**Background**
A brand that sells automation components by catalogue wants a small guided pneumatic cylinder, made for it under contract. Builders of assembly and packing machines use such cylinders to feed, lift, stop or clamp small work. A plain cylinder's rod turns, so they add a slide of their own, for which tight machines have no room.

**Goals**
- Double-acting, bore 16 mm, stroke 25 mm; 121 N of theoretical push at 6 bar.
- Moves 1.15 kg at up to 500 mm/s and stops it at both ends without an outside damper.
- Tool face turns no more than 0.5° either way under 0.1 N m.
- End positions can be sensed from three sides.
- Seals can be replaced with ordinary hand tools.

**Constraints**
- At most 32 x 32 mm in section, 80 mm long retracted, 150 g.
- Filtered air, 1.5 to 10 bar; -20 to +80 °C.
- Mounting in the style of ISO 21287, for existing flanges and feet: M4 threads on an 18 mm square, usable to 17 mm from the face, behind 6 mm recesses 3.5 mm deep; four at the rear, at least two in front. Rear centring hole 9 H9, 2.1 mm deep.
- Two M5 ports on one side.
- Tool face: two M3 threads and two 3 mm holes on a 14 mm circle.
- Standard switches need T-slots 5.5 mm wide at the mouth, 6.9 mm inside and at least 5 mm deep.
- 10,000 a year, at a works cost of €30 or less.
- The maker has a general machine shop and regular suppliers of castings, sheet metal, mouldings, forgings, profiles, fasteners, heat treatment and plating.

## Design

**What the air and the load ask**

The bore has an area of 201 mm², so it pushes with 121 N at 6 bar and 201 N at 10 bar. An 8 mm rod leaves 151 mm² for the return: 90 N and 151 N. The harder case is the stop. The load of 1.15 kg and about 0.04 kg of moving parts carry ½ × 1.19 × 0.5² = 0.15 J, and the air keeps pushing while they stop. I estimate a peak of 1,100 N, still to be tested, and size the load path for that.

**Four corners, three jobs**

The mounting threads sit on an 18 mm square, the covers must be clamped to the barrel, and something must keep the tool face from turning. All three want the corners.

Separate clamp screws at the middle of each side don't fit. Even at the full 32 mm width there are 8 mm between bore and outside, and a switch slot takes at least 5 of them. A crimped round tube would be cheaper, but nobody could change its seals. So one screw does two jobs: a hollow collar screw clamps the cover with an M6 x 0.75 thread outside and offers the M4 mounting thread inside.

Against turning, I consider a hexagonal rod. It needs a shaped bush and a seal that runs over corners, and the edges of its flats have a lever of only 4 × tan 30° = 2.3 mm. Guide rods in two opposite corners have 12.7 mm, so the same clearance gives about a fifth of the turn. They cost two of the front mounting threads, which the brief allows. The front cover thus has two collar screws and two guide rods, and the rear cover has four collar screws.

At a front stop, the blow and the throttled exhaust air, which can push back with about 201 N, load the front cover with up to about 1,300 N, or 650 N a screw. Tightened to 5 N m, each clamps with about 5 / (0.23 × 0.006) = 3.6 kN.

The section comes out at 29 mm. Slots run along three sides and the ports take the fourth. The slot floor is 1.3 mm from the bore, which lets a switch read a magnet on the piston. Hoop stress there at 10 bar is only 1 × 8 / 1.3 = 6 MPa.

**Stopping in 0.7 mm**

Adjustable air cushions would absorb more, but two sleeves of 5 mm would take the 76.7 mm length past 80 mm. Polyurethane rings, 2.2 mm thick, should be enough for 0.15 J. They land in recesses in the covers and have 0.7 mm before metal meets metal. I estimate that the worst blow uses 0.6 mm.

At the rear, where the air comes in through the middle, a ring resting flat on its cover would shut it out of most of the piston. Only the circle inside it, 9.7 mm wide, would feel pressure: 74 mm² × 0.15 MPa = 11 N at 1.5 bar, against an estimated seal drag of 9 to 15 N. Four radial vents in each ring open the whole face.

The barrel's 38 mm is the stroke plus two spigots of 2.8 mm, a piston of 6.0 mm and 0.7 mm at each end. The rear cushion sits on a step that dips into the cover's recess, so it adds nothing to that sum.

**A piston that comes apart**

Over a one-piece piston, the seal's 11.9 mm root would have to stretch by 31 % to pass a 15.6 mm flange, which is hard on thin lips. I split the piston at the seal's groove. The seal slides onto an open seat, and a disc closes the groove. The disc also covers the ring magnet and carries a split PA6 wear ring.

One M4 screw at 3 N m clamps disc, piston and rod, metal on metal, with 3 / (0.2 × 0.004) = 3.75 kN. Under its head that is 166 MPa, so both halves are 7075-T6. An O-ring on the rod's end closes the leak path through the screw hole.

**Rod, guides and yoke plate**

The rod runs in a PTFE-lined bush 8 mm long. If the whole load hangs sideways at the tool face, 11.3 N acts 50 mm from the bush's middle at full stroke. At nominal clearances the wear ring, with 0.1 mm of play a side, doesn't touch the bore yet. Without help from the guides, the bush's two ends would thus carry about 76 and 65 N, and their wear has to be tested.

Each guide rod is 4 mm thick, 51 mm long, and runs in a 10 mm bush. At full stroke it still reaches 3.6 mm past the bush; retracted, it stops 1.1 mm short of the rear collar screw. Under 0.1 N m each guide takes 100 / 25.5 = 3.9 N.

The yoke plate is 6 mm thick. A low screw head leaves a 3.1 mm web to carry the pull. Between plate and cover, 10.7 mm stays open for a front flange or foot, and for a 7 mm spanner on the rod's flats.

**Air**

The rear port drops into a pocket that also clears the piston screw. In front the rod bush is in the way, so a 1.2 mm passage runs lengthwise between the bush's seat and the cover's O-ring groove, with walls of 0.4 and 0.6 mm behind its mouth. At 500 mm/s the air in it moves at 151 × 0.5 / 1.13 = 67 m/s, a fifth of the speed of sound, so the passage doesn't choke. Hoses go to M5 fittings on top. There is no wiring except the user's switches.

**Making 10,000 a year for €30**

The cost aim speaks against a casting tool for each cover, since seats, threads and ports would need the same machining afterwards. Both covers and the yoke plate are cut from one extruded 6063 profile, and the barrel from a hollow one. The covers' spigots and seats are turned, and their corners and ports milled. The barrel is fine-bored. All four are anodised.

Sixty thousand collar screws a year justify cold heading. The thread is rolled while the blank is solid, before drilling and tapping; hardening and plating follow. Rods are turned from 303 stainless steel and ground. Seals, cushions and wear ring are injection moulded, with the seals' parting lines and gates kept off the lips. Bushes, O-rings, magnet and ordinary screws are bought.

**Building and opening it**

Piston and rod are built first and slid into the greased barrel. The front cover, with bushes and seal fitted, goes over the rod's tapered nose and is screwed down; then the rear cover. The yoke plate comes last with its guide rods loose. Their screws are tightened with the plate retracted, so that the bushes align them. All screws get medium thread locker. Service runs the other way, with 1.5, 3 and 6 mm keys and a 7 mm spanner, which needn't be a thin one, since the flats are 6 mm long. The plate must come off before the front collar screws can be reached or a front flange put on.

**Check against the brief**

- Bore, stroke and push: met, 16 mm, 25 mm and 121 N theoretical, before friction.
- 1.5 to 10 bar: to be tested at the low end, where a pull of 22.6 N faces 9 to 15 N of estimated drag.
- Moving and stopping 1.15 kg at 500 mm/s: to be tested. Only 0.1 mm of cushion travel is left by my estimate. If metal meets metal, the rings must be thicker, for which the 80 mm limit leaves 3.3 mm.
- Turning: to be tested. With 0.02 mm of clearance in each guide bush I get 0.37° at full stroke, plus 0.11° of bending: 0.48°. Pressed bushes may be looser, and by this sum hardly more than 0.02 mm is allowed. The sum leaves out bending inside the bushes, about 0.03°, which would take it past 0.5°, and that the plate holds the rods' ends square, which should lessen the turn. It has to be redone with both, and the guide rods ground to suit the pressed bushes. A gap of 14 mm, which the 80 mm would allow, would put the plate 44.2 instead of 40.9 mm from the bushes' middle: 0.40° from clearance and 0.14° from bending. Together that is too much.
- Section, length and mass: met, 29 x 29 of 32 x 32 mm, 76.7 of 80 mm and 136 of 150 g.
- -20 to +80 °C: to be tested, above all the cushions. Cold stiffens them and raises the peak force; heat softens them and may use up the last 0.1 mm.
- Centring hole, ports and tool face: met, 9 H9 and 2.1 mm deep, two M5 on top, two M3 and two 3 mm holes on a 14 mm circle.
- Slots: met at nominal size, 5.5 and 6.9 mm wide and 5.0 mm deep in the barrel. That is the least depth, so the profile's drawing must allow no minus tolerance on it.
- Mounting pattern: missed in part. Threads and spacing are right, but the 6 mm recesses are true to size only over their last 1 mm, below the key's socket. The front has two mounting threads. A spanner 3 mm thick would need only 4.7 mm between them and the retracted plate, but a 4 mm bolt head would then leave 0.7 mm for the flange or foot. The 10.7 mm gap takes a 10 mm flange with sunk heads, or a 6 mm foot with the heads on top, and leaves 0.7 mm free at rest. In the worst blow the rear cushion gives by an estimated 0.6 mm and the plate comes that much closer, so only 0.1 mm is left then. Whether the existing flanges and feet stay within that, and whether their free holes let the 4 mm guide rods through without rubbing, has to be checked against their drawings. I ask the buyer whether recesses with wider mouths will do.
- Strength of the mounting threads: to be tested, because a mounting bolt's pull adds in part to the collar screw's own.
- Sensing from three sides: slots met; the switch signal is to be tested.
- Seal replacement: met, as hex keys and one spanner open every joint that holds a seal.
- €30: not costed, so parts, machining and assembly must be priced before release. The shared profile, headed screws and bought bushes serve it.

Two weak spots stay open. The walls round the collar heads are 0.7 mm, and their stress from the screws' cones has to be worked out. The soft plate bears about 166 MPa under the centre screw and, at a rear stop, up to (3,750 + 1,100) / 25.4 = 191 MPa at the rod's end. That is about the yield of 6063-T6, so it may settle: it needs a harder alloy, such as 6082-T6, or proof that the clamping lasts. With the air off, nothing but seal friction holds a hanging load. I don't accept that, because the cylinder is also meant for lifting and the load could drop on a hand: the catalogue and the manual must call for a pilot-operated check valve with a hand release at the port whose air carries the load, and for a prop under the load before that release is used.

design.py (build123d, millimetres) builds the pieces and their assembly, and ends with product, the parts list, where each made piece names the folder of its shop programs. Its other words: bodies: what moves as one, the first standing still; joins: how the copies of a body hold; joints: a tree, each at 0 in the pose drawn; stops: copies that meet at the end of a range; order: each copy with the way it comes from, and how far; show: about six seconds of the product at work; stands: false if it is held, hung or bolted down; mounted: what a wall, door or bench holds; yearly: how many are made in a year; spec: the ratings, loads, sizes and flows of such a product; drives: what moves each axis; tools: tool points with their payload.

FILE: design.py
"""Guided compact air cylinder, based on ISO 21287 (which itself starts at bore 20): bore 16, stroke 25, double-acting, with yoke plate and magnetic piston."""

import math

from build123d import *


# Main sizes and ratings
BORE = 16
STROKE = 25
BARREL_L = 38
COVER_T = 11
PLATE_T = 6
PLATE_GAP = 10.7  # takes a 10 mm flange, or a foot and its bolt heads
CORNER_PITCH = 18  # mounting pattern of the size 16 flanges and feet
WORK_BAR = 6
MOST_BAR = 10
IMPACT_N = 1100  # peak force while a cushion ring takes the rated 0.15 J

# Extruded sections
COVER_W = 29  # covers and plate come from one profile
BARREL_W = 28.6
SHOULDER_R = 10  # the sides curve in from the height of the corner holes
CORNER_R = 1
COVER_BREAK = 0.2
PLATE_BREAK = 0.1

# T-slots for type 8 proximity switches; floor and lip are measured from the bore's axis
SLOT_ANGLES = (0, 180, 270)
SLOT_MOUTH = 5.5
SLOT_W = 6.9
SLOT_FLOOR = 9.3
SLOT_LIP = 12.8
SLOT_FLOOR_R = 0.9
SLOT_ROOT_R = 0.4
SLOT_LIP_R = 0.25
SLOT_MOUTH_R = 0.4

# ISO metric threads: diameter, pitch. A tapped depth is that of the tap's tip; the thread is full to three pitches short of it
M2, M3, M4, M5 = (2, 0.4), (3, 0.5), (4, 0.7), (5, 0.8)
COLLAR_THREAD = (6, 0.75)
THREAD_LEAD = 0.2

# Barrel
CHANNEL_D = 5.3  # corner channels, drilled true to the bore at the tap's core size
CHANNEL_TAPPED = 12
BORE_LEAD = 0.9  # 30 degree lead-in, whose mouth is wider than the free piston seal and O-rings

# Both covers; depths are measured from the outer face
SPIGOT_D = 15.95
SPIGOT_L = 2.8
SPIGOT_LEAD = 0.2
GLAND_D = 14.4  # groove for a metric O-ring 14 x 1
GLAND_W = 1.2
GLAND_LAND = BORE_LEAD  # keeps the O-ring behind the barrel's lead-in
RECESS_D = 13.4  # a cushion ring lands in this recess and has room to bulge there
COLLAR_BORE_D = 9.6
COLLAR_BORE_DEPTH = 3  # a 90 degree seat follows and leaves a wall to the port
COLLAR_HOLE_D = 6.2
PORT_OFFSET = 2.6  # ports for M5 push-in fittings and throttles
PORT_BACK = 6
PORT_TAPPED = 6.5  # full thread for a stud of 4 mm
PORT_DRILLED = 7.8
PORT_LEAD = 0.1
AIRWAY_D = 2
DRILL_POINT = 118

# Front cover
SEAL_MOUTH_D = 10
SEAL_GROOVE_D = 12
SEAL_GROOVE_FROM = 0.8
SEAL_GROOVE_W = 2.8
ROD_HOLE_D = 8.6
BUSH_LEAD = 0.2
GUIDE_SEAT_DEPTH = 10.2
GUIDE_HOLE_D = 5.1  # the reamer's pilot hole, whose rest is the bush's shoulder
PASSAGE_D = 1.2  # runs between the rod bush and the O-ring groove
PASSAGE_MOUTH_D = 1.4  # countersunk, so that no sharp edge meets the cushion ring
PASSAGE_Y = 5.4
PASSAGE_END = 5.3
FRONT_AIRWAY_Y = 5.1

# Rear cover
CENTRING_D = 9  # H9, for the centring spigot of a flange or swivel eye
CENTRING_DEPTH = 2.1
POCKET_D = 8  # clears the piston screw and takes the air from the port; its edge lies well inside the cushion ring
POCKET_FLOOR = 4.5
POCKET_AIRWAY_Y = 1

# Collar screw, class 10.9, with the M4 mounting thread inside; its wall is stronger than a class 8.8 mounting bolt
COLLAR_L = 20
COLLAR_SUNK = 0.1
COLLAR_HEAD_D = 8.6
COLLAR_SHANK_D = 5.5
COLLAR_THREAD_L = 11
COLLAR_BREAK = 0.2
COLLAR_RECESS_D = 6
COLLAR_RECESS_DEPTH = 3.5
STAR_AF = 6.1  # twelve-point socket for a 6 mm ISO 2936 key
STAR_DEPTH = 2.5
STAR_BEVEL_D = 6.8  # a cone bevels the inner points and leads the key in
MOUNT_LEAD = 0.3

# Yoke plate
TOOL_CIRCLE = 14
DOWEL_D = 3
ACCESS_D = 6
CENTRE_BORE_D = 8
CENTRE_BORE_R = 0.4  # rounds the root of the web that carries the thrust
M4_CLEAR = 4.5
GUIDE_BORE_D = M4_CLEAR  # one drill makes both
HEAD_SUNK = 0.1
M2_CLEAR = 2.4
PILOT_D = 4.1  # seats of the guide rods
PILOT_DEPTH = 1.5

# Piston rod and guide rods
ROD_D = 8
GUIDE_D = 4
ROD_PLAY = 0.02  # off each shaft, for its bush or bore
ROD_LEAD_ANGLE = 20  # of the nose, whose end is smaller than the rod seal's lip
ROD_LEAD = 1
ROD_FLATS = 7  # for an ISO 691 spanner
ROD_FLATS_L = 6
ROD_RAMP_R = 4  # the flats run out in this radius, which lifts the rod seal's lips
ROD_GLAND_D = 6.4  # groove for a metric O-ring 6 x 1
ROD_GLAND_LAND = 0.8
ROD_BREAK = 0.2
ROD_TAPPED = 12
ROD_DRILLED = 14
GUIDE_L = 51
GUIDE_LEAD = 0.3
GUIDE_TAPPED = 5
GUIDE_DRILLED = 6.5

# Piston and piston disc, which part at the seal's groove
PISTON_D = 15.6
PISTON_FLANGE = 0.7
PISTON_GROOVE_D = 12
PISTON_GROOVE_W = 2.7
PISTON_BREAK = 0.1
PISTON_LEAD = 0.2
ROD_SOCKET_DEPTH = 2.8  # the rod's end bears on the floor of this socket
ROD_SOCKET_LEAD = 0.5  # 30 degree lead-in for the O-ring
MAGNET_PLAY = 0.2  # on the diameter, inside and outside, and along the axis
BOSS_SEAT_DEPTH = 0.6  # centres the disc on the piston's boss
HUB_NECK_D = 9  # dovetail hub that keeps a cushion ring
HUB_LIP_D = 9.7
HUB_L = 1
HUB_LAND = 0.2
DISC_FLANGE = 0.6  # the rear wall of the seal's groove
WEAR_SEAT_D = 14
WEAR_SEAT_W = 1.5
DISC_RIM_T = 0.5  # only keeps the wear ring on
DISC_STEP_D = 12.6  # carries the rear cushion ring
DISC_STEP = 1.3

# Cushion ring and wear ring
CUSHION_D = 12.2
CUSHION_CROWN_D = 11.4
CUSHION_T = 2.2
CUSHION_ROOM = 0.7  # before metal meets metal; the rated blow at 10 bar takes 0.6 of it
CUSHION_BREAK = 0.2
VENTS = 4  # let the air past a ring that rests on its cover
VENT_W = 1.2
VENT_DEPTH = 0.4
WEAR_D = 15.8
WEAR_W = 1.4
WEAR_SPLIT = 1.2

# Lip seals, drawn free: lips and roots reach into what they press on
LIP_SQUEEZE = 0.2
LIP_T = 0.55  # measured radially
LIP_BEVEL = 0.2  # leads the lip's end onto the bore or the rod
PISTON_SEAL_W = 2.5
PISTON_SEAL_LIPS_W = 2.3  # narrower than the root, so that the air gets behind a lip
PISTON_SEAL_ROOT = 0.6
PISTON_SEAL_STRETCH = 0.05  # of the root, a side
PISTON_SEAL_WEB = 0.6
PISTON_SEAL_WAIST = 0.4  # clear of the bore, and as wide; it holds grease
CUP_DRAFT = 0.1
ROD_SEAL_W = 2.6
ROD_SEAL_HEEL = 1.4
ROD_SEAL_CUP = 0.6  # width at the bottom of the hollow between the lips
ROD_SEAL_SQUEEZE = 0.15  # of the outer lip and the wiper
ROD_SEAL_RELIEF = 0.15
WIPER_L = 0.7
WIPER_TIP = 0.4
WIPER_LAND = 0.25

# Bought parts
CAP_M4 = dict(d=4, length=12, head_d=7, head_h=4, key=3, socket=2.2)  # ISO 4762
LOW_CAP_M4 = dict(d=4, length=10, head_d=7, head_h=2.8, key=3, socket=2, round_mouth=False)  # DIN 6912's head
CAP_M2 = dict(d=2, length=6, head_d=3.8, head_h=2, key=1.5, socket=1.1)  # ISO 4762
ROD_BUSH = dict(bore=ROD_D, outside=10, length=8)  # ISO 3547
GUIDE_BUSH = dict(bore=GUIDE_D, outside=5.5, length=10)  # ISO 3547
MAGNET_D, MAGNET_BORE, MAGNET_T = 12, 8, 1.5
COVER_RING_BORE, PISTON_RING_BORE = 14, 6
CORD = 1

# Sizes that follow
TAN30 = math.tan(math.radians(30))
ROD_SLOPE = math.tan(math.radians(ROD_LEAD_ANGLE))
CORNER = CORNER_PITCH / 2
MOUNT_CORNERS = [(-CORNER, CORNER), (CORNER, -CORNER)]
GUIDE_CORNERS = [(CORNER, CORNER), (-CORNER, -CORNER)]
ALL_CORNERS = MOUNT_CORNERS + GUIDE_CORNERS
TOOL_XY = TOOL_CIRCLE / 2 * math.cos(math.radians(45))
DOWEL_HOLES = [(-TOOL_XY, TOOL_XY), (TOOL_XY, -TOOL_XY)]
TAPPED_HOLES = [(TOOL_XY, TOOL_XY), (-TOOL_XY, -TOOL_XY)]
COVER_L = COVER_T + SPIGOT_L
FRONT_RECESS_DEPTH = CUSHION_T - CUSHION_ROOM
REAR_RECESS_DEPTH = FRONT_RECESS_DEPTH + DISC_STEP
FRONT_FLOOR = COVER_L - FRONT_RECESS_DEPTH
REAR_FLOOR = COVER_L - REAR_RECESS_DEPTH
COLLAR_SEAT_APEX = COLLAR_BORE_DEPTH + COLLAR_BORE_D / 2
CENTRE_BORE_DEPTH = LOW_CAP_M4["head_h"] + HEAD_SUNK
GUIDE_BORE_DEPTH = CAP_M2["head_h"] + HEAD_SUNK
PISTON_SPLIT = PISTON_FLANGE + PISTON_GROOVE_W
SEAL_SEAT_END = PISTON_SPLIT + PISTON_LEAD
MAGNET_POCKET_D = MAGNET_D + MAGNET_PLAY
MAGNET_POCKET_DEPTH = PISTON_LEAD + MAGNET_T + MAGNET_PLAY
BOSS_SEAT_D = MAGNET_BORE - MAGNET_PLAY
PISTON_L = PISTON_SPLIT + MAGNET_POCKET_DEPTH + BOSS_SEAT_DEPTH
DISC_L = DISC_FLANGE + WEAR_SEAT_W + DISC_RIM_T + DISC_STEP

# Places along the bore, behind the face of the retracted plate
AXIS_Z = COVER_W / 2
FRONT_Y = PLATE_T + PLATE_GAP
BARREL_Y = FRONT_Y + COVER_T
REAR_Y = BARREL_Y + BARREL_L + COVER_T
DISC_Y = REAR_Y - REAR_FLOOR - CUSHION_T
SPLIT_Y = DISC_Y - DISC_L
PISTON_Y = SPLIT_Y - PISTON_SPLIT
ROD_L = PISTON_Y - HUB_L + ROD_SOCKET_DEPTH - PLATE_T
ROD_GLAND_MIDDLE = ROD_L - ROD_GLAND_LAND - GLAND_W / 2
GLAND_MIDDLE = COVER_T + GLAND_LAND + GLAND_W / 2


def section(width):
    """The outline that plate, covers and barrel share: a square with curved shoulders and three T-slots."""
    half = width / 2
    top = half - SHOULDER_R + math.sqrt(SHOULDER_R**2 - (half - CORNER) ** 2)
    with BuildSketch() as sketch:
        with BuildLine():
            for side in (1, -1):
                RadiusArc((side * top, -side * half), (side * half, -side * CORNER), -SHOULDER_R)
                Line((side * half, -side * CORNER), (side * half, side * CORNER))
                RadiusArc((side * half, side * CORNER), (side * top, side * half), -SHOULDER_R)
                Line((side * top, side * half), (-side * top, side * half))
        make_face()
        fillet([v for v in sketch.vertices() if math.isclose(abs(v.Y), half)], CORNER_R)
        with Locations(*[Rot(Z=angle) for angle in SLOT_ANGLES]):
            with Locations((SLOT_FLOOR, 0)):
                Rectangle(SLOT_LIP - SLOT_FLOOR, SLOT_W, align=(Align.MIN, Align.CENTER), mode=Mode.SUBTRACT)
                Rectangle(half, SLOT_MOUTH, align=(Align.MIN, Align.CENTER), mode=Mode.SUBTRACT)
        for out, across, radius in ((SLOT_FLOOR, SLOT_W, SLOT_FLOOR_R), (SLOT_LIP, SLOT_W, SLOT_ROOT_R),
                                    (SLOT_LIP, SLOT_MOUTH, SLOT_LIP_R), (half, SLOT_MOUTH, SLOT_MOUTH_R)):
            fillet([v for v in sketch.vertices() if math.dist(sorted((abs(v.X), abs(v.Y))), (across / 2, out)) < 1e-3], radius)
    return sketch.sketch


def turned(outline):
    """The solid of revolution about Z of an outline of (radius, z) points."""
    with BuildPart(mode=Mode.PRIVATE) as part:
        with BuildSketch(Plane.XZ):
            with BuildLine():
                Polyline(*outline, close=True)
            make_face()
        revolve(axis=Axis.Z)
    return part.part


def drill_point(d):
    return d / 2 / math.tan(math.radians(DRILL_POINT / 2))


def hole(d, depth, lead=0, pointed=False):
    """A hole from z = 0 downward, with a 45 degree lead-in, and a flat floor or a drill's point."""
    mouth = [(d / 2 + lead, 0), (d / 2, -lead)] if lead else [(d / 2, 0)]
    return turned([(0, 0), *mouth, (d / 2, -depth), (0, -depth - pointed * drill_point(d))])


def tapped_hole(thread, tapped, drilled, lead=THREAD_LEAD):
    """A blind thread from z = 0 downward, with the tap drill's hole below it."""
    r, core = thread[0] / 2, (thread[0] - thread[1]) / 2
    return turned([(0, 0), (r + lead, 0), (r, -lead), (r, -tapped), (core, -tapped), (core, -drilled), (0, -drilled - drill_point(2 * core))])


def underside(depth):
    """The plane at that depth from which holes run upward."""
    return Plane((0, 0, -depth), x_dir=(1, 0, 0), z_dir=(0, 0, -1))


def make_barrel():
    lead = BORE_LEAD * TAN30
    with BuildPart() as barrel:
        extrude(section(BARREL_W), amount=-BARREL_L)
        add(turned([(0, 0), (BORE / 2 + lead, 0), (BORE / 2, -BORE_LEAD), (BORE / 2, BORE_LEAD - BARREL_L),
                    (BORE / 2 + lead, -BARREL_L), (0, -BARREL_L)]), mode=Mode.SUBTRACT)
        with Locations(*ALL_CORNERS):
            Hole(CHANNEL_D / 2)
        thread = hole(COLLAR_THREAD[0], CHANNEL_TAPPED, THREAD_LEAD)
        with Locations(*MOUNT_CORNERS):
            add(thread, mode=Mode.SUBTRACT)
        with Locations(underside(BARREL_L)), Locations(*ALL_CORNERS):
            add(thread, mode=Mode.SUBTRACT)
    return barrel.part


def cover(collar_corners, airway_y, recess_depth):
    """What both covers have: outer face at z = 0, spigot with O-ring groove, seats for collar screws, and the port."""
    r, gland = SPIGOT_D / 2, COVER_T + GLAND_LAND
    with BuildPart(mode=Mode.PRIVATE) as part:
        extrude(section(COVER_W), amount=-COVER_T)
        chamfer(part.faces().sort_by(Axis.Z)[-1].edges(), COVER_BREAK)
        add(turned([(0, -COVER_T), (r, -COVER_T), (r, -gland), (GLAND_D / 2, -gland), (GLAND_D / 2, -gland - GLAND_W),
                    (r, -gland - GLAND_W), (r, SPIGOT_LEAD - COVER_L), (r - SPIGOT_LEAD * TAN30, -COVER_L), (0, -COVER_L)]))
        with Locations(underside(COVER_L)):
            add(hole(RECESS_D, recess_depth), mode=Mode.SUBTRACT)
        seat = turned([(0, 0), (COLLAR_BORE_D / 2, 0), (COLLAR_BORE_D / 2, -COLLAR_BORE_DEPTH),
                       (COLLAR_HOLE_D / 2, COLLAR_HOLE_D / 2 - COLLAR_SEAT_APEX), (COLLAR_HOLE_D / 2, -COVER_T), (0, -COVER_T)])
        with Locations(*collar_corners):
            add(seat, mode=Mode.SUBTRACT)
        with Locations(Plane((PORT_OFFSET, COVER_W / 2, -PORT_BACK), z_dir=(0, 1, 0))):
            add(tapped_hole(M5, PORT_TAPPED, PORT_DRILLED, PORT_LEAD), mode=Mode.SUBTRACT)
            add(hole(AIRWAY_D, COVER_W / 2 - airway_y - drill_point(AIRWAY_D), pointed=True), mode=Mode.SUBTRACT)
    return part.part


def make_front_cover():
    seat, groove_to = ROD_BUSH["outside"] / 2, SEAL_GROOVE_FROM + SEAL_GROOVE_W
    shoulder = FRONT_FLOOR - ROD_BUSH["length"]
    with BuildPart() as part:
        add(cover(MOUNT_CORNERS, FRONT_AIRWAY_Y, FRONT_RECESS_DEPTH))
        add(turned([(0, 0), (SEAL_MOUTH_D / 2 + COVER_BREAK, 0), (SEAL_MOUTH_D / 2, -COVER_BREAK), (SEAL_MOUTH_D / 2, -SEAL_GROOVE_FROM),
                    (SEAL_GROOVE_D / 2, -SEAL_GROOVE_FROM), (SEAL_GROOVE_D / 2, -groove_to), (ROD_HOLE_D / 2, -groove_to),
                    (ROD_HOLE_D / 2, -shoulder), (seat, -shoulder), (seat, BUSH_LEAD / TAN30 - FRONT_FLOOR),
                    (seat + BUSH_LEAD, -FRONT_FLOOR), (0, -FRONT_FLOOR)]), mode=Mode.SUBTRACT)
        with Locations(*GUIDE_CORNERS):
            add(hole(GUIDE_BUSH["outside"], GUIDE_SEAT_DEPTH, BUSH_LEAD), mode=Mode.SUBTRACT)
            Hole(GUIDE_HOLE_D / 2)
        with Locations(underside(FRONT_FLOOR)), Locations((PORT_OFFSET, -PASSAGE_Y)):
            add(hole(PASSAGE_D, FRONT_FLOOR - PASSAGE_END - drill_point(PASSAGE_D), pointed=True), mode=Mode.SUBTRACT)
            add(turned([(0, 0), (PASSAGE_MOUTH_D / 2, 0), (0, -drill_point(PASSAGE_MOUTH_D))]), mode=Mode.SUBTRACT)
    return part.part


def make_rear_cover():
    with BuildPart() as part:
        add(cover(ALL_CORNERS, POCKET_AIRWAY_Y, REAR_RECESS_DEPTH))
        add(hole(CENTRING_D, CENTRING_DEPTH, COVER_BREAK), mode=Mode.SUBTRACT)
        with Locations(underside(REAR_FLOOR)):
            add(hole(POCKET_D, REAR_FLOOR - POCKET_FLOOR, COVER_BREAK), mode=Mode.SUBTRACT)
    return part.part


def star_socket():
    with BuildSketch(mode=Mode.PRIVATE) as sketch:
        for turn in (0, 30):
            RegularPolygon(STAR_AF / 2, 6, major_radius=False, rotation=turn)
    return sketch.sketch


def collar_head_outline():
    """From the rim of the head's face down its cone to the shank."""
    head, shank, apex = COLLAR_HEAD_D / 2, COLLAR_SHANK_D / 2, COLLAR_SEAT_APEX - COLLAR_SUNK
    return [(head - COLLAR_BREAK, 0), (head, -COLLAR_BREAK), (head, head - apex), (shank, shank - apex)]


def make_collar_screw():
    shank, thread, start = COLLAR_SHANK_D / 2, COLLAR_THREAD[0] / 2, COLLAR_THREAD_L - COLLAR_L
    with BuildPart() as screw:
        add(turned([(0, 0), *collar_head_outline(), (shank, start), (thread, start), (thread, thread - shank - COLLAR_L),
                    (shank, -COLLAR_L), (0, -COLLAR_L)]))
        extrude(star_socket(), amount=-STAR_DEPTH, mode=Mode.SUBTRACT)
        add(hole(COLLAR_RECESS_D, COLLAR_RECESS_DEPTH, (STAR_BEVEL_D - COLLAR_RECESS_D) / 2), mode=Mode.SUBTRACT)
        with Locations((0, 0, -COLLAR_RECESS_DEPTH)):
            add(hole(M4[0], COLLAR_L, MOUNT_LEAD), mode=Mode.SUBTRACT)
    return screw.part


def make_yoke_plate():
    with BuildPart() as plate:
        extrude(section(COVER_W), amount=-PLATE_T)
        with Locations((0, 0)):
            CounterBoreHole(M4_CLEAR / 2, CENTRE_BORE_D / 2, CENTRE_BORE_DEPTH)
        floor = plate.edges().filter_by_position(Axis.Z, -CENTRE_BORE_DEPTH - 0.01, -CENTRE_BORE_DEPTH + 0.01)
        fillet(floor.sort_by(SortBy.RADIUS)[-1], CENTRE_BORE_R)
        with Locations(*GUIDE_CORNERS):
            CounterBoreHole(M2_CLEAR / 2, GUIDE_BORE_D / 2, GUIDE_BORE_DEPTH)
        with Locations(*MOUNT_CORNERS):
            Hole(ACCESS_D / 2)
        with Locations(*DOWEL_HOLES):
            Hole(DOWEL_D / 2)
        with Locations((0, 0, -PLATE_T)), Locations(*GUIDE_CORNERS):
            Cylinder(PILOT_D / 2, 2 * PILOT_DEPTH, mode=Mode.SUBTRACT)
        faces = plate.faces().sort_by(Axis.Z)
        chamfer(faces[0].edges() + faces[-1].edges(), PLATE_BREAK)
        with Locations(*TAPPED_HOLES):
            Hole(M3[0] / 2)
    return plate.part


def make_piston_rod():
    r, gland = (ROD_D - ROD_PLAY) / 2, ROD_GLAND_LAND - ROD_L
    with BuildPart() as rod:
        add(turned([(0, 0), (r - ROD_LEAD * ROD_SLOPE, 0), (r, -ROD_LEAD), (r, gland + GLAND_W), (ROD_GLAND_D / 2, gland + GLAND_W),
                    (ROD_GLAND_D / 2, gland), (r, gland), (r, ROD_BREAK - ROD_L), (r - ROD_BREAK, -ROD_L), (0, -ROD_L)]))
        with BuildSketch(Plane.XZ):
            with GridLocations(ROD_FLATS + 2 * ROD_RAMP_R, 0, 2, 1):
                SlotCenterToCenter(2 * ROD_FLATS_L, 2 * ROD_RAMP_R, rotation=90)
        extrude(amount=ROD_D, both=True, mode=Mode.SUBTRACT)
        with Locations(Plane.XY, underside(ROD_L)):
            add(tapped_hole(M4, ROD_TAPPED, ROD_DRILLED), mode=Mode.SUBTRACT)
    return rod.part


def make_guide_rod():
    with BuildPart() as rod:
        with BuildSketch():
            Circle((GUIDE_D - ROD_PLAY) / 2)
        extrude(amount=-GUIDE_L)
        chamfer(rod.edges().filter_by(GeomType.CIRCLE), GUIDE_LEAD)
        add(tapped_hole(M2, GUIDE_TAPPED, GUIDE_DRILLED), mode=Mode.SUBTRACT)
    return rod.part


def hub_outline(face_d):
    """A dovetail hub on the face z = 0, from its end out to the rim of that face."""
    lip, r = HUB_LIP_D / 2, face_d / 2
    return [(lip - PISTON_BREAK, HUB_L), (lip, HUB_L - PISTON_BREAK), (lip, HUB_L - HUB_LAND), (HUB_NECK_D / 2, 0),
            (r - PISTON_BREAK, 0), (r, -PISTON_BREAK)]


def make_piston():
    """The front half: the seal slides onto its open seat, and the screw's force goes through the boss, past the magnet."""
    r, seat, boss, socket = PISTON_D / 2, PISTON_GROOVE_D / 2, (BOSS_SEAT_D - ROD_PLAY) / 2, ROD_D / 2
    floor = HUB_L - ROD_SOCKET_DEPTH
    with BuildPart() as piston:
        add(turned([(0, HUB_L), *hub_outline(PISTON_D), (r, PISTON_BREAK - PISTON_FLANGE), (r - PISTON_BREAK, -PISTON_FLANGE), (seat, -PISTON_FLANGE),
                    (seat, -PISTON_SPLIT), (seat - PISTON_LEAD, -SEAL_SEAT_END), (boss, -SEAL_SEAT_END), (boss, PISTON_LEAD - PISTON_L),
                    (boss - PISTON_LEAD, -PISTON_L), (0, -PISTON_L)]))
        add(turned([(0, HUB_L), (socket + ROD_SOCKET_LEAD * TAN30, HUB_L), (socket, HUB_L - ROD_SOCKET_LEAD), (socket, floor), (0, floor)]), mode=Mode.SUBTRACT)
        with Locations((0, 0)):
            Hole(M4_CLEAR / 2)
    return piston.part


def make_piston_disc():
    """The rear half: a cup over the magnet, which closes the seal's groove and carries the wear ring."""
    r, seat, rim = PISTON_D / 2, WEAR_SEAT_D / 2, DISC_STEP + DISC_RIM_T
    with BuildPart() as disc:
        add(turned([(M4_CLEAR / 2, HUB_L), *hub_outline(DISC_STEP_D), (DISC_STEP_D / 2, -DISC_STEP), (r - PISTON_LEAD, -DISC_STEP),
                    (r, -DISC_STEP - PISTON_LEAD), (r, -rim), (seat, -rim), (seat, -rim - WEAR_SEAT_W), (r, -rim - WEAR_SEAT_W),
                    (r, PISTON_BREAK - DISC_L), (r - PISTON_BREAK, -DISC_L), (M4_CLEAR / 2, -DISC_L)]))
        with Locations(underside(DISC_L)):
            add(hole(MAGNET_POCKET_D, MAGNET_POCKET_DEPTH, PISTON_BREAK), mode=Mode.SUBTRACT)
        with Locations(underside(DISC_L - MAGNET_POCKET_DEPTH)):
            add(hole(BOSS_SEAT_D, BOSS_SEAT_DEPTH, PISTON_BREAK), mode=Mode.SUBTRACT)
    return disc.part


def make_cushion_ring():
    r, crown, neck, lip = CUSHION_D / 2, CUSHION_CROWN_D / 2, HUB_NECK_D / 2, HUB_LIP_D / 2
    with BuildPart() as ring:
        add(turned([(neck + 2 * CUSHION_BREAK, 0), (r, 0), (r, CUSHION_T - (r - crown)), (crown, CUSHION_T), (lip, CUSHION_T),
                    (lip, HUB_L - HUB_LAND), (neck + (lip - neck) * CUSHION_BREAK / (HUB_L - HUB_LAND), CUSHION_BREAK)]))
        with BuildSketch(Plane.XY.offset(CUSHION_T)):
            with PolarLocations((r + neck) / 2, VENTS):
                Rectangle(r, VENT_W)
        extrude(amount=-VENT_DEPTH, mode=Mode.SUBTRACT)
    return ring.part


def make_wear_ring():
    with BuildPart() as ring:
        with BuildSketch():
            Circle(WEAR_D / 2)
            Circle(WEAR_SEAT_D / 2, mode=Mode.SUBTRACT)
            Rectangle(WEAR_SPLIT, WEAR_D, align=(Align.CENTER, Align.MIN), mode=Mode.SUBTRACT)
        extrude(amount=WEAR_W / 2, both=True)
    return ring.part


def make_piston_seal():
    """Two thin lips back to back, one for each chamber, on a web and a root band; z = 0 is the middle."""
    root, tip, waist = PISTON_GROOVE_D / 2 - PISTON_SEAL_STRETCH, BORE / 2 + LIP_SQUEEZE, BORE / 2 - PISTON_SEAL_WAIST
    side, end, web, band = PISTON_SEAL_W / 2, PISTON_SEAL_LIPS_W / 2, PISTON_SEAL_WEB / 2, root + PISTON_SEAL_ROOT
    half = [(root, side), (band, side), (band + CUP_DRAFT, web), (waist - LIP_T, web), (tip - LIP_T, end),
            (tip - LIP_BEVEL, end), (tip, end - LIP_BEVEL), (waist, PISTON_SEAL_WAIST / 2)]
    with BuildPart() as seal:
        add(turned(half + [(r, -z) for r, z in reversed(half)]))
    return seal.part


def make_rod_seal():
    """A U-cup that opens toward the piston, with a wiper lip in front; z = 0 is its heel."""
    rod, groove, end = ROD_D / 2, SEAL_GROOVE_D / 2, -ROD_SEAL_W
    inner, outer, wiper, relief = rod - LIP_SQUEEZE, groove + ROD_SEAL_SQUEEZE, rod - ROD_SEAL_SQUEEZE, rod + ROD_SEAL_RELIEF
    cup = (rod + groove) / 2
    with BuildPart() as seal:
        add(turned([(wiper, WIPER_L), (wiper + WIPER_TIP, WIPER_L), (SEAL_MOUTH_D / 2 - ROD_SEAL_RELIEF, 0), (groove, 0), (groove, -ROD_SEAL_HEEL),
                    (outer, end + LIP_BEVEL), (outer - LIP_BEVEL, end), (outer - LIP_T, end), (cup + ROD_SEAL_CUP / 2, -ROD_SEAL_HEEL),
                    (cup - ROD_SEAL_CUP / 2, -ROD_SEAL_HEEL), (inner + LIP_T, end), (inner + LIP_BEVEL, end), (inner, end + LIP_BEVEL),
                    (relief, -ROD_SEAL_HEEL), (relief, -WIPER_LAND), (wiper, WIPER_L - WIPER_LAND)]))
    return seal.part


def make_cap_screw(d, length, head_d, head_h, key, socket, round_mouth=True):
    with BuildPart() as screw:
        with BuildSketch():
            Circle(head_d / 2)
        extrude(amount=head_h)
        fillet(screw.edges().sort_by(Axis.Z)[-1], 0.08 * d)
        with BuildSketch():
            Circle(d / 2)
        extrude(amount=-length)
        chamfer(screw.edges().sort_by(Axis.Z)[0], 0.12 * d)
        with BuildSketch(Plane.XY.offset(head_h)):
            RegularPolygon(key / 2, 6, major_radius=False)
        extrude(amount=-socket, mode=Mode.SUBTRACT)
        if round_mouth:
            add(turned([(0, head_h), (0.6 * key, head_h), (0, head_h - 0.6 * key)]), mode=Mode.SUBTRACT)
        else:
            chamfer(screw.faces().sort_by(Axis.Z)[-1].inner_wires()[0].edges(), 0.03 * key)
    return screw.part


def make_wrapped_bush(bore, outside, length):
    wall = (outside - bore) / 2
    lead, ease = 0.6 * wall, 0.2 * wall
    with BuildPart() as bush:
        add(turned([(bore / 2 + ease, 0), (outside / 2 - ease, 0), (outside / 2, lead), (outside / 2, length - lead),
                    (outside / 2 - ease, length), (bore / 2 + ease, length), (bore / 2, length - ease), (bore / 2, ease)]))
        with Locations((0, -outside / 2, 0)):
            Box(0.1 + 0.008 * outside, outside, 3 * length, mode=Mode.SUBTRACT)  # the joint of the rolled strip
    return bush.part


def make_ring_magnet():
    with BuildPart() as magnet:
        Cylinder(MAGNET_D / 2, MAGNET_T)
        Hole(MAGNET_BORE / 2)
        fillet(magnet.edges().filter_by(GeomType.CIRCLE), 0.1 * MAGNET_T)
    return magnet.part


def make_o_ring(bore):
    with BuildPart() as ring:
        Torus((bore + CORD) / 2, CORD / 2)
    return ring.part


def forward(y, x=0, up=0):
    """The place of a piece whose +Z points toward the plate."""
    return Location((x, y, AXIS_Z + up), (90, 0, 0))


def backward(y, x=0, up=0):
    """The place of a piece whose +Z points toward the rear."""
    return forward(y, x, up) * Rot(Y=180)


if __name__ == "__main__":
    collar_screw, guide_rod, cushion_ring = make_collar_screw(), make_guide_rod(), make_cushion_ring()
    guide_bush, cover_ring = make_wrapped_bush(**GUIDE_BUSH), make_o_ring(COVER_RING_BORE)
    screw_m2 = make_cap_screw(**CAP_M2)
    assembly = Compound(children=[
        forward(BARREL_Y) * make_barrel(),  # Barrel-1
        forward(FRONT_Y) * make_front_cover(),  # Front cover-1
        backward(REAR_Y) * make_rear_cover(),  # Rear cover-1
        *[forward(FRONT_Y + COLLAR_SUNK, *at) * collar_screw for at in MOUNT_CORNERS],  # Collar screw
        *[backward(REAR_Y - COLLAR_SUNK, *at) * collar_screw for at in ALL_CORNERS],  # Collar screw
        forward(FRONT_Y + GLAND_MIDDLE) * cover_ring,  # Cover seal-1
        backward(REAR_Y - GLAND_MIDDLE) * cover_ring,  # Cover seal-2
        forward(FRONT_Y + SEAL_GROOVE_FROM) * make_rod_seal(),  # Rod seal-1
        forward(FRONT_Y + FRONT_FLOOR) * make_wrapped_bush(**ROD_BUSH),  # Rod bush-1
        *[forward(FRONT_Y + GUIDE_SEAT_DEPTH, *at) * guide_bush for at in GUIDE_CORNERS],  # Guide bush
        forward(PLATE_T) * make_piston_rod(),  # Piston rod-1
        forward(PISTON_Y) * make_piston(),  # Piston-1
        backward(DISC_Y) * make_piston_disc(),  # Piston disc-1
        forward(SPLIT_Y - PISTON_GROOVE_W / 2) * make_piston_seal(),  # Piston seal-1
        forward(PLATE_T + ROD_GLAND_MIDDLE) * make_o_ring(PISTON_RING_BORE),  # Piston O-ring-1
        forward(PISTON_Y + SEAL_SEAT_END + MAGNET_T / 2) * make_ring_magnet(),  # Ring magnet-1
        forward(SPLIT_Y + DISC_FLANGE + WEAR_SEAT_W / 2) * make_wear_ring(),  # Wear ring-1
        forward(PISTON_Y) * cushion_ring,  # Cushion ring-1
        backward(DISC_Y) * cushion_ring,  # Cushion ring-2
        backward(DISC_Y + HUB_L) * make_cap_screw(**CAP_M4),  # Piston screw-1
        forward(0) * make_yoke_plate(),  # Yoke plate-1
        *[forward(PLATE_T - PILOT_DEPTH, *at) * guide_rod for at in GUIDE_CORNERS],  # Guide rod
        *[forward(GUIDE_BORE_DEPTH, *at) * screw_m2 for at in GUIDE_CORNERS],  # Guide screw
        forward(CENTRE_BORE_DEPTH) * make_cap_screw(**LOW_CAP_M4),  # Centre screw-1
    ])


def listed_thread(size, at, z_from, z_to, male=False):
    return {"male": male, "d": size[0], "pitch": size[1], "from": [*at, z_from], "to": [*at, z_to]}


def made(folder, material, finish, **more):
    return {"folder": folder, "material": material, "finish": finish, **more}


def put(*copies, way, travel):
    return {"put": list(copies), "from": way, "travel": travel}


FRONT, REAR = [0, -1, 0], [0, 1, 0]
ANODISED = "#cfd0d2 anodised aluminium"
PISTON_AREA = math.pi / 4 * BORE**2
THRUST, MOST_THRUST = (round(PISTON_AREA * bar / 10) for bar in (WORK_BAR, MOST_BAR))
PLATE_FACE = [0, 0, AXIS_Z]

product = {
    "name": "Guided compact air cylinder 16 x 25",
    "yearly": 10000,
    "pieces": {
        "Barrel": made("barrel", "aluminium 6063-T6", ANODISED,
                       threads=[listed_thread(COLLAR_THREAD, at, 0, -CHANNEL_TAPPED) for at in MOUNT_CORNERS]
                       + [listed_thread(COLLAR_THREAD, at, -BARREL_L, CHANNEL_TAPPED - BARREL_L) for at in ALL_CORNERS]),
        "Front cover": made("front_cover", "aluminium 6063-T6", ANODISED),
        "Rear cover": made("rear_cover", "aluminium 6063-T6", ANODISED),
        "Collar screw": made("collar_screw", "bolt steel 23MnB4", "zinc steel",
                             threads=[listed_thread(COLLAR_THREAD, (0, 0), COLLAR_THREAD_L - COLLAR_L, -COLLAR_L, male=True),
                                      listed_thread(M4, (0, 0), -COLLAR_RECESS_DEPTH, -COLLAR_L)]),
        "Yoke plate": made("yoke_plate", "aluminium 6063-T6", ANODISED),
        "Piston rod": made("piston_rod", "stainless steel 303", "stainless steel"),
        "Guide rod": made("guide_rod", "stainless steel 303", "stainless steel"),
        "Piston": made("piston", "aluminium 7075-T6", "aluminium"),
        "Piston disc": made("piston_disc", "aluminium 7075-T6", "aluminium"),
        "Piston seal": made("piston_seal", "TPU", "#2f6f8f plastic"),  # 85 Shore A
        "Rod seal": made("rod_seal", "TPU", "#303234 plastic"),  # 85 Shore A
        "Cushion ring": made("cushion_ring", "TPU", "#e6e2d2 plastic"),  # 95 Shore A
        "Wear ring": made("wear_ring", "PA6", "#55575a plastic", flexible=True),  # split, so it springs onto its seat
        "Ring magnet": {"bought": "ring magnet 12 x 8 x 1.5, magnetised along, neodymium N35H, 120 C", "material": "neodymium magnet",
                        "finish": "nickel", "grams": 0.7},
        "Rod bush": {"bought": "wrapped composite bush 8 x 10 x 8", "material": "mild steel strip with sintered bronze and PTFE lining",
                     "finish": "tin-plated steel", "grams": 1.7},
        "Guide bush": {"bought": "wrapped composite bush 4 x 5.5 x 10", "material": "mild steel strip with sintered bronze and PTFE lining",
                       "finish": "tin-plated steel", "grams": 0.8},
        "Cover seal": {"bought": "ORING 14x1", "material": "rubber NBR"},
        "Piston O-ring": {"bought": "ORING 6x1", "material": "rubber NBR"},
        "Piston screw": {"bought": "ISO4762 M4x12", "finish": "zinc steel"},
        "Centre screw": {"bought": "low-head socket cap screw M4x10, class 10.9, head 7 x 2.8, 3 mm key", "material": "alloy steel", "finish": "zinc steel",
                         "threads": [listed_thread(M4, (0, 0), 0, -LOW_CAP_M4["length"], male=True)]},
        "Guide screw": {"bought": "ISO4762 M2x6", "finish": "zinc steel"},
    },
    "bodies": {
        "body": ["Barrel-1", "Front cover-1", "Rear cover-1"],
        "slide": ["Piston rod-1", "Piston-1", "Piston disc-1", "Piston seal-1", "Piston O-ring-1", "Ring magnet-1", "Wear ring-1",
                  "Cushion ring-1", "Cushion ring-2", "Piston screw-1", "Yoke plate-1", "Guide rod-1", "Guide rod-2",
                  "Guide screw-1", "Guide screw-2", "Centre screw-1"],
    },
    # All screws are locked with medium thread locker, which is not listed as a join
    "joins": [
        ["Rod bush-1", "Front cover-1", "press"],
        ["Guide bush-1", "Front cover-1", "press"],
        ["Guide bush-2", "Front cover-1", "press"],
        ["Ring magnet-1", "Piston-1", "glue"],
        ["Rod seal-1", "Front cover-1", "snap"],  # it is folded in and springs open in its groove
        ["Cushion ring-1", "Piston-1", "snap"],
        ["Cushion ring-2", "Piston disc-1", "snap"],
        ["Wear ring-1", "Piston disc-1", "snap"],
    ],
    "joints": [{"name": "stroke", "type": "slide", "on": "body", "moves": "slide", "at": [0, FRONT_Y, AXIS_Z], "axis": FRONT, "range": [0, STROKE]}],
    "stops": [
        {"joint": "stroke", "at": 0, "between": ["Cushion ring-2", "Rear cover-1"]},
        {"joint": "stroke", "at": STROKE, "between": ["Cushion ring-1", "Front cover-1"]},
    ],
    # Air is the only supply, 1.5 to 10 bar from an outside 5/2 valve: the rear port extends the plate, the front port retracts it.
    # rated and peak are the theoretical push at 6 and 10 bar; it pulls with 90 and 151 N, and outside throttles set the speed
    "drives": [{"joint": "stroke", "by": ["Barrel-1", "Piston-1"], "rated": THRUST, "peak": MOST_THRUST, "speed": 500, "brake": False}],
    "tools": [{"on": "Yoke plate-1", "at": PLATE_FACE, "payload_kg": 1.15}],  # what the cushions stop at full speed
    # Seals and bore are greased. The piston screw and the centre screw are tightened to 3 N m while a spanner holds the flats;
    # the collar screws take 5 N m, and the user's M4 mounting bolts in them up to 3 N m.
    # Soft rings are stretched or folded on their way in, and the guide screws are tightened last, with the plate retracted
    "order": [
        {"group": "piston", "steps": [
            {"put": ["Piston rod-1"]},
            put("Piston O-ring-1", way=REAR, travel=5),
            {"group": "front half", "steps": [
                {"put": ["Piston-1"]},
                put("Cushion ring-1", way=FRONT, travel=5),
                put("Piston seal-1", way=REAR, travel=8),
                put("Ring magnet-1", way=REAR, travel=5)]},
            put("@front half", way=REAR, travel=8),
            {"group": "disc", "steps": [
                {"put": ["Piston disc-1"]},
                put("Wear ring-1", way=REAR, travel=6),
                put("Cushion ring-2", way=REAR, travel=5)]},
            put("@disc", way=REAR, travel=8),
            put("Piston screw-1", way=REAR, travel=16)]},
        {"group": "front", "steps": [
            {"put": ["Front cover-1"]},
            put("Rod bush-1", way=REAR, travel=12),
            put("Guide bush-1", "Guide bush-2", way=FRONT, travel=14),
            put("Rod seal-1", way=FRONT, travel=8),
            put("Cover seal-1", way=REAR, travel=6)]},
        {"group": "rear", "steps": [
            {"put": ["Rear cover-1"]},
            put("Cover seal-2", way=FRONT, travel=6)]},
        {"group": "yoke", "steps": [
            {"put": ["Yoke plate-1"]},
            put("Guide rod-1", "Guide rod-2", way=REAR, travel=6),
            put("Guide screw-1", "Guide screw-2", way=FRONT, travel=12)]},
        {"put": ["Barrel-1"]},
        put("@piston", way=REAR, travel=66),
        put("@front", way=FRONT, travel=30),
        put("Collar screw-1", "Collar screw-2", way=FRONT, travel=28),
        put("@rear", way=REAR, travel=10),
        put("Collar screw-3", "Collar screw-4", "Collar screw-5", "Collar screw-6", way=REAR, travel=24),
        put("@yoke", way=FRONT, travel=50),
        put("Centre screw-1", way=FRONT, travel=18),
    ],
    "show": [
        {"move": {"stroke": STROKE}, "seconds": 1.5},
        {"move": {"stroke": STROKE}, "seconds": 0.5},
        {"move": {"stroke": 0}, "seconds": 1.5},
        {"move": {"stroke": 0}, "seconds": 0.5},
        {"move": {"stroke": STROKE}, "seconds": 1},
        {"move": {"stroke": 0}, "seconds": 1},
    ],
    "stands": False,
    "mounted": ["Rear cover-1", "Collar screw-3", "Collar screw-4", "Collar screw-5", "Collar screw-6"],  # bolted by its rear face
    "spec": {
        "size": [COVER_W, REAR_Y, COVER_W],
        "grams": 136,
        "mates": [["Front cover-1", "M5"], ["Rear cover-1", "M5"], ["Collar screw-1", "M4"], ["Collar screw-3", "M4"], ["Yoke plate-1", "M3"]],
        "work": [{"drive": "stroke", "by": "fluid", "out": "stroke", "travel": STROKE, "newtons": THRUST, "rated": THRUST}],
        "loads": [{"in": "Barrel-1", "bar": MOST_BAR}, *[{"on": "Yoke plate-1", "newtons": IMPACT_N, "way": way, "at": PLATE_FACE} for way in (REAR, FRONT)]],
        "flows": [  # each ends in a closed chamber and runs back out of the same port to exhaust
            {"of": "air", "bar": MOST_BAR, "in": [-PORT_OFFSET, REAR_Y - PORT_BACK, COVER_W - 1], "out": [0, BARREL_Y + BARREL_L - 2 * SPIGOT_L - CAP_M4["d"], AXIS_Z],
             "open": {"stroke": STROKE}, "bore": PASSAGE_D},
            {"of": "air", "bar": MOST_BAR, "in": [PORT_OFFSET, FRONT_Y + PORT_BACK, COVER_W - 1], "out": [0, BARREL_Y + STROKE / 2, AXIS_Z + (BORE + ROD_D) / 4],
             "open": {"stroke": 0}, "bore": PASSAGE_D},
        ],
    },
}
